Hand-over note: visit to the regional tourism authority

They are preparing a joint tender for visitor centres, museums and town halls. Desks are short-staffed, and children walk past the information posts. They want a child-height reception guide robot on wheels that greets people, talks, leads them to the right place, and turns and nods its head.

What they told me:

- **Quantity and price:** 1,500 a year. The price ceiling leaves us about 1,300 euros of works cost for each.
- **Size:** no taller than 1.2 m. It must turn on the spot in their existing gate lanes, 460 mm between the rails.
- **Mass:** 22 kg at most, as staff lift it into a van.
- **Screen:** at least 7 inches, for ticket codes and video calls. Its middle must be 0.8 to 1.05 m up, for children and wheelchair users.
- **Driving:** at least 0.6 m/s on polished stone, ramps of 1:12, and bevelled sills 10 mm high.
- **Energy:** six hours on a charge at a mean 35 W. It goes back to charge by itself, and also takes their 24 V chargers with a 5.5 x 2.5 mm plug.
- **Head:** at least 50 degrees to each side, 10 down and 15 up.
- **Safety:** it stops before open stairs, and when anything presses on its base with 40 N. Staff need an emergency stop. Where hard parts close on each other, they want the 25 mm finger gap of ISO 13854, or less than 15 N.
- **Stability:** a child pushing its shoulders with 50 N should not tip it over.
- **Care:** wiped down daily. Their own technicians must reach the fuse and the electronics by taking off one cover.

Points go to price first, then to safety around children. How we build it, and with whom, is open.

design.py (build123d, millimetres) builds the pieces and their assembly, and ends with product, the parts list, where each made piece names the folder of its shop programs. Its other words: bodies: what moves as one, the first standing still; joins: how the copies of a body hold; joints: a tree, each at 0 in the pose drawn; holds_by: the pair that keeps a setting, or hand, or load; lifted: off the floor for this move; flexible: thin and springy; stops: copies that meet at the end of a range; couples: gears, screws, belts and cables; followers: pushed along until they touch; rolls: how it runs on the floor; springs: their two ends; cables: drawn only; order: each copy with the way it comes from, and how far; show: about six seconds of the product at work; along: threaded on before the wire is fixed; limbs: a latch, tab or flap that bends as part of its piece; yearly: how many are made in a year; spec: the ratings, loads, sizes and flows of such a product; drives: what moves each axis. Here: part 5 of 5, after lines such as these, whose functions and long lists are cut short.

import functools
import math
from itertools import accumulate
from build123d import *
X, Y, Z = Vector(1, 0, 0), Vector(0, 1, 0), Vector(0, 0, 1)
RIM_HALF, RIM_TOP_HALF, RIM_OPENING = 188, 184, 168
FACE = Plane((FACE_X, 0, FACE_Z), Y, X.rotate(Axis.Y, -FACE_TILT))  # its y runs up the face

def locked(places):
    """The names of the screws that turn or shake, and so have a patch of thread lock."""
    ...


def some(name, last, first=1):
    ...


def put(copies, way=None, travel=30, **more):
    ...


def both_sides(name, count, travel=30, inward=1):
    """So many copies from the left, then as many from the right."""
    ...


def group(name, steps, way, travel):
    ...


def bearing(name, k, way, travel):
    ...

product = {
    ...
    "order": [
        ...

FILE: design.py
        *group("chest", [put("Torso front"), put("Chest window", X), put("Range camera", -X), put(some("Range camera screw", 2), -X), put("Left arm pad", Y), put("Right arm pad", -Y), *both_sides("Arm pad screw", 2, inward=-1)], X, 200),
        put(some("Torso front screw", 4), -X, 20),
        *group("back", [
            put("Torso rear"), put(some("Speaker", 2), X), put(some("Speaker screw", 4), X), put(["Emergency stop body", "Emergency stop head"], -X), put("Emergency stop nut", X), put("Emergency stop contacts", X),
            put(["Main switch body", "Main switch rocker"], -X, 40), put(["Brake release body", "Brake release button"], -X, 50), put("Brake release nut", X, 40),
            put("Charge socket", -X, 40), put("Charge socket nut", X)], -X, 130),
        put(some("Torso rear screw", 4), -X, 40),
        put("Shoulder cap", Z, 110), put(some("Cap screw", 4), Z, 70),
        *group("yoke", [put("Yoke"), bearing("Pitch", 1, -Y, 15), bearing("Pitch", 2, Y, 15), put("Neck shield", -Z, 60), put("Neck collar", -Z), put(some("Collar screw", 4), Z)], Z, 45),
        put(some(locked("Yoke"), 4), Z),
        put("Pivot pin-1", -Y, 20),
        {"group": "pitch servo", "steps": [put("Nod arm"), put("Spring anchor with thread lock", -Y), put(["Servo-2", "Servo horn-2"], -Y), put(some(locked("Horn"), 4), Y)]}, put("@pitch servo", path=[[0, -5, 0], [0, 0, 100]]),
        put(some("Servo spacer", 4)[::2], X), put(some("Servo spacer", 4)[1::2], -X), put(some(locked("Pitch servo"), 4), Y, 25),
        *group("face", [
            put("Head frame"), put(some("Head frame nut", 2), X, 8), *both_sides("Ear post nut", 3, 8, -1), put(some("Computer standoff", 4), FACE.z_dir, 12),
            *both_sides("Pivot block", 1, 15, -1), *both_sides(locked("Pivot block"), 2),
            *group("stop rod", [put("Pitch stop rod"), *both_sides("Pitch stop buffer", 1)], -Z, 30), *both_sides(locked("Pitch stop"), 1),
            put(["Display", "Face camera", "Microphone array"], FACE.z_dir), put(some("Face module screw", 8), -FACE.z_dir, 20), put("Computer", -FACE.z_dir, 60), put(some("Computer screw", 4), -FACE.z_dir, 20),
            *group("face shell", [put("Head front"), put(some("Head front nut", 4), X, 15), put("Face window", X), put("Chin pad", -X, 80)], X, 130), put(some("Head front screw", 4), -FACE.z_dir, 20), *both_sides("Ear post", 3, 40)], X, 170),
        put("Pivot pin-2", path=[[0, 15.5, 0], [-40, 0, 25], [-120, 0, 0]]), *both_sides(locked("Pivot"), 1),  # the second pin is put in from behind, turned to its slot
        put("Nod spring", path=[[0, -12, 0], [-55, 0, -5], [0, 0, 90]]),
        *group("back of head", [put("Head rear"), put("Touch foil", -Z)], -X, 110), put(some("Head rear screw", 2), -X, 80),
        put("Left cheek", Y, 50), put("Right cheek", -Y, 50), *both_sides("Cheek screw", 3, 40), put("Light board-5", Y), put("Light board-6", -Y), *both_sides("Ear light screw", 2),
        *both_sides("Ear grommet", 3), put("Left ear ring", Y), put("Right ear ring", -Y), put("Left ear cap", Y), put("Right ear cap", -Y),
    ],
    "show": [
        {"move": {"roll": 350}, "seconds": 1.4},
        {"light": True, "move": {"head yaw": -55, "head pitch": 18}, "seconds": 1.1},
        {"move": {"head yaw": 55, "head pitch": 8}, "seconds": 1.8},
        {"move": {"head yaw": 0, "head pitch": -15}, "seconds": 1},
        {"move": {"head pitch": 0, "roll": 0}, "seconds": 1.4},
    ],
    "spec": {"grams": 19000, "volts": 24, "watts": 35, "run_hours": 6, "size": [2 * RIM_HALF, 2 * RIM_HALF, 1050]},
}
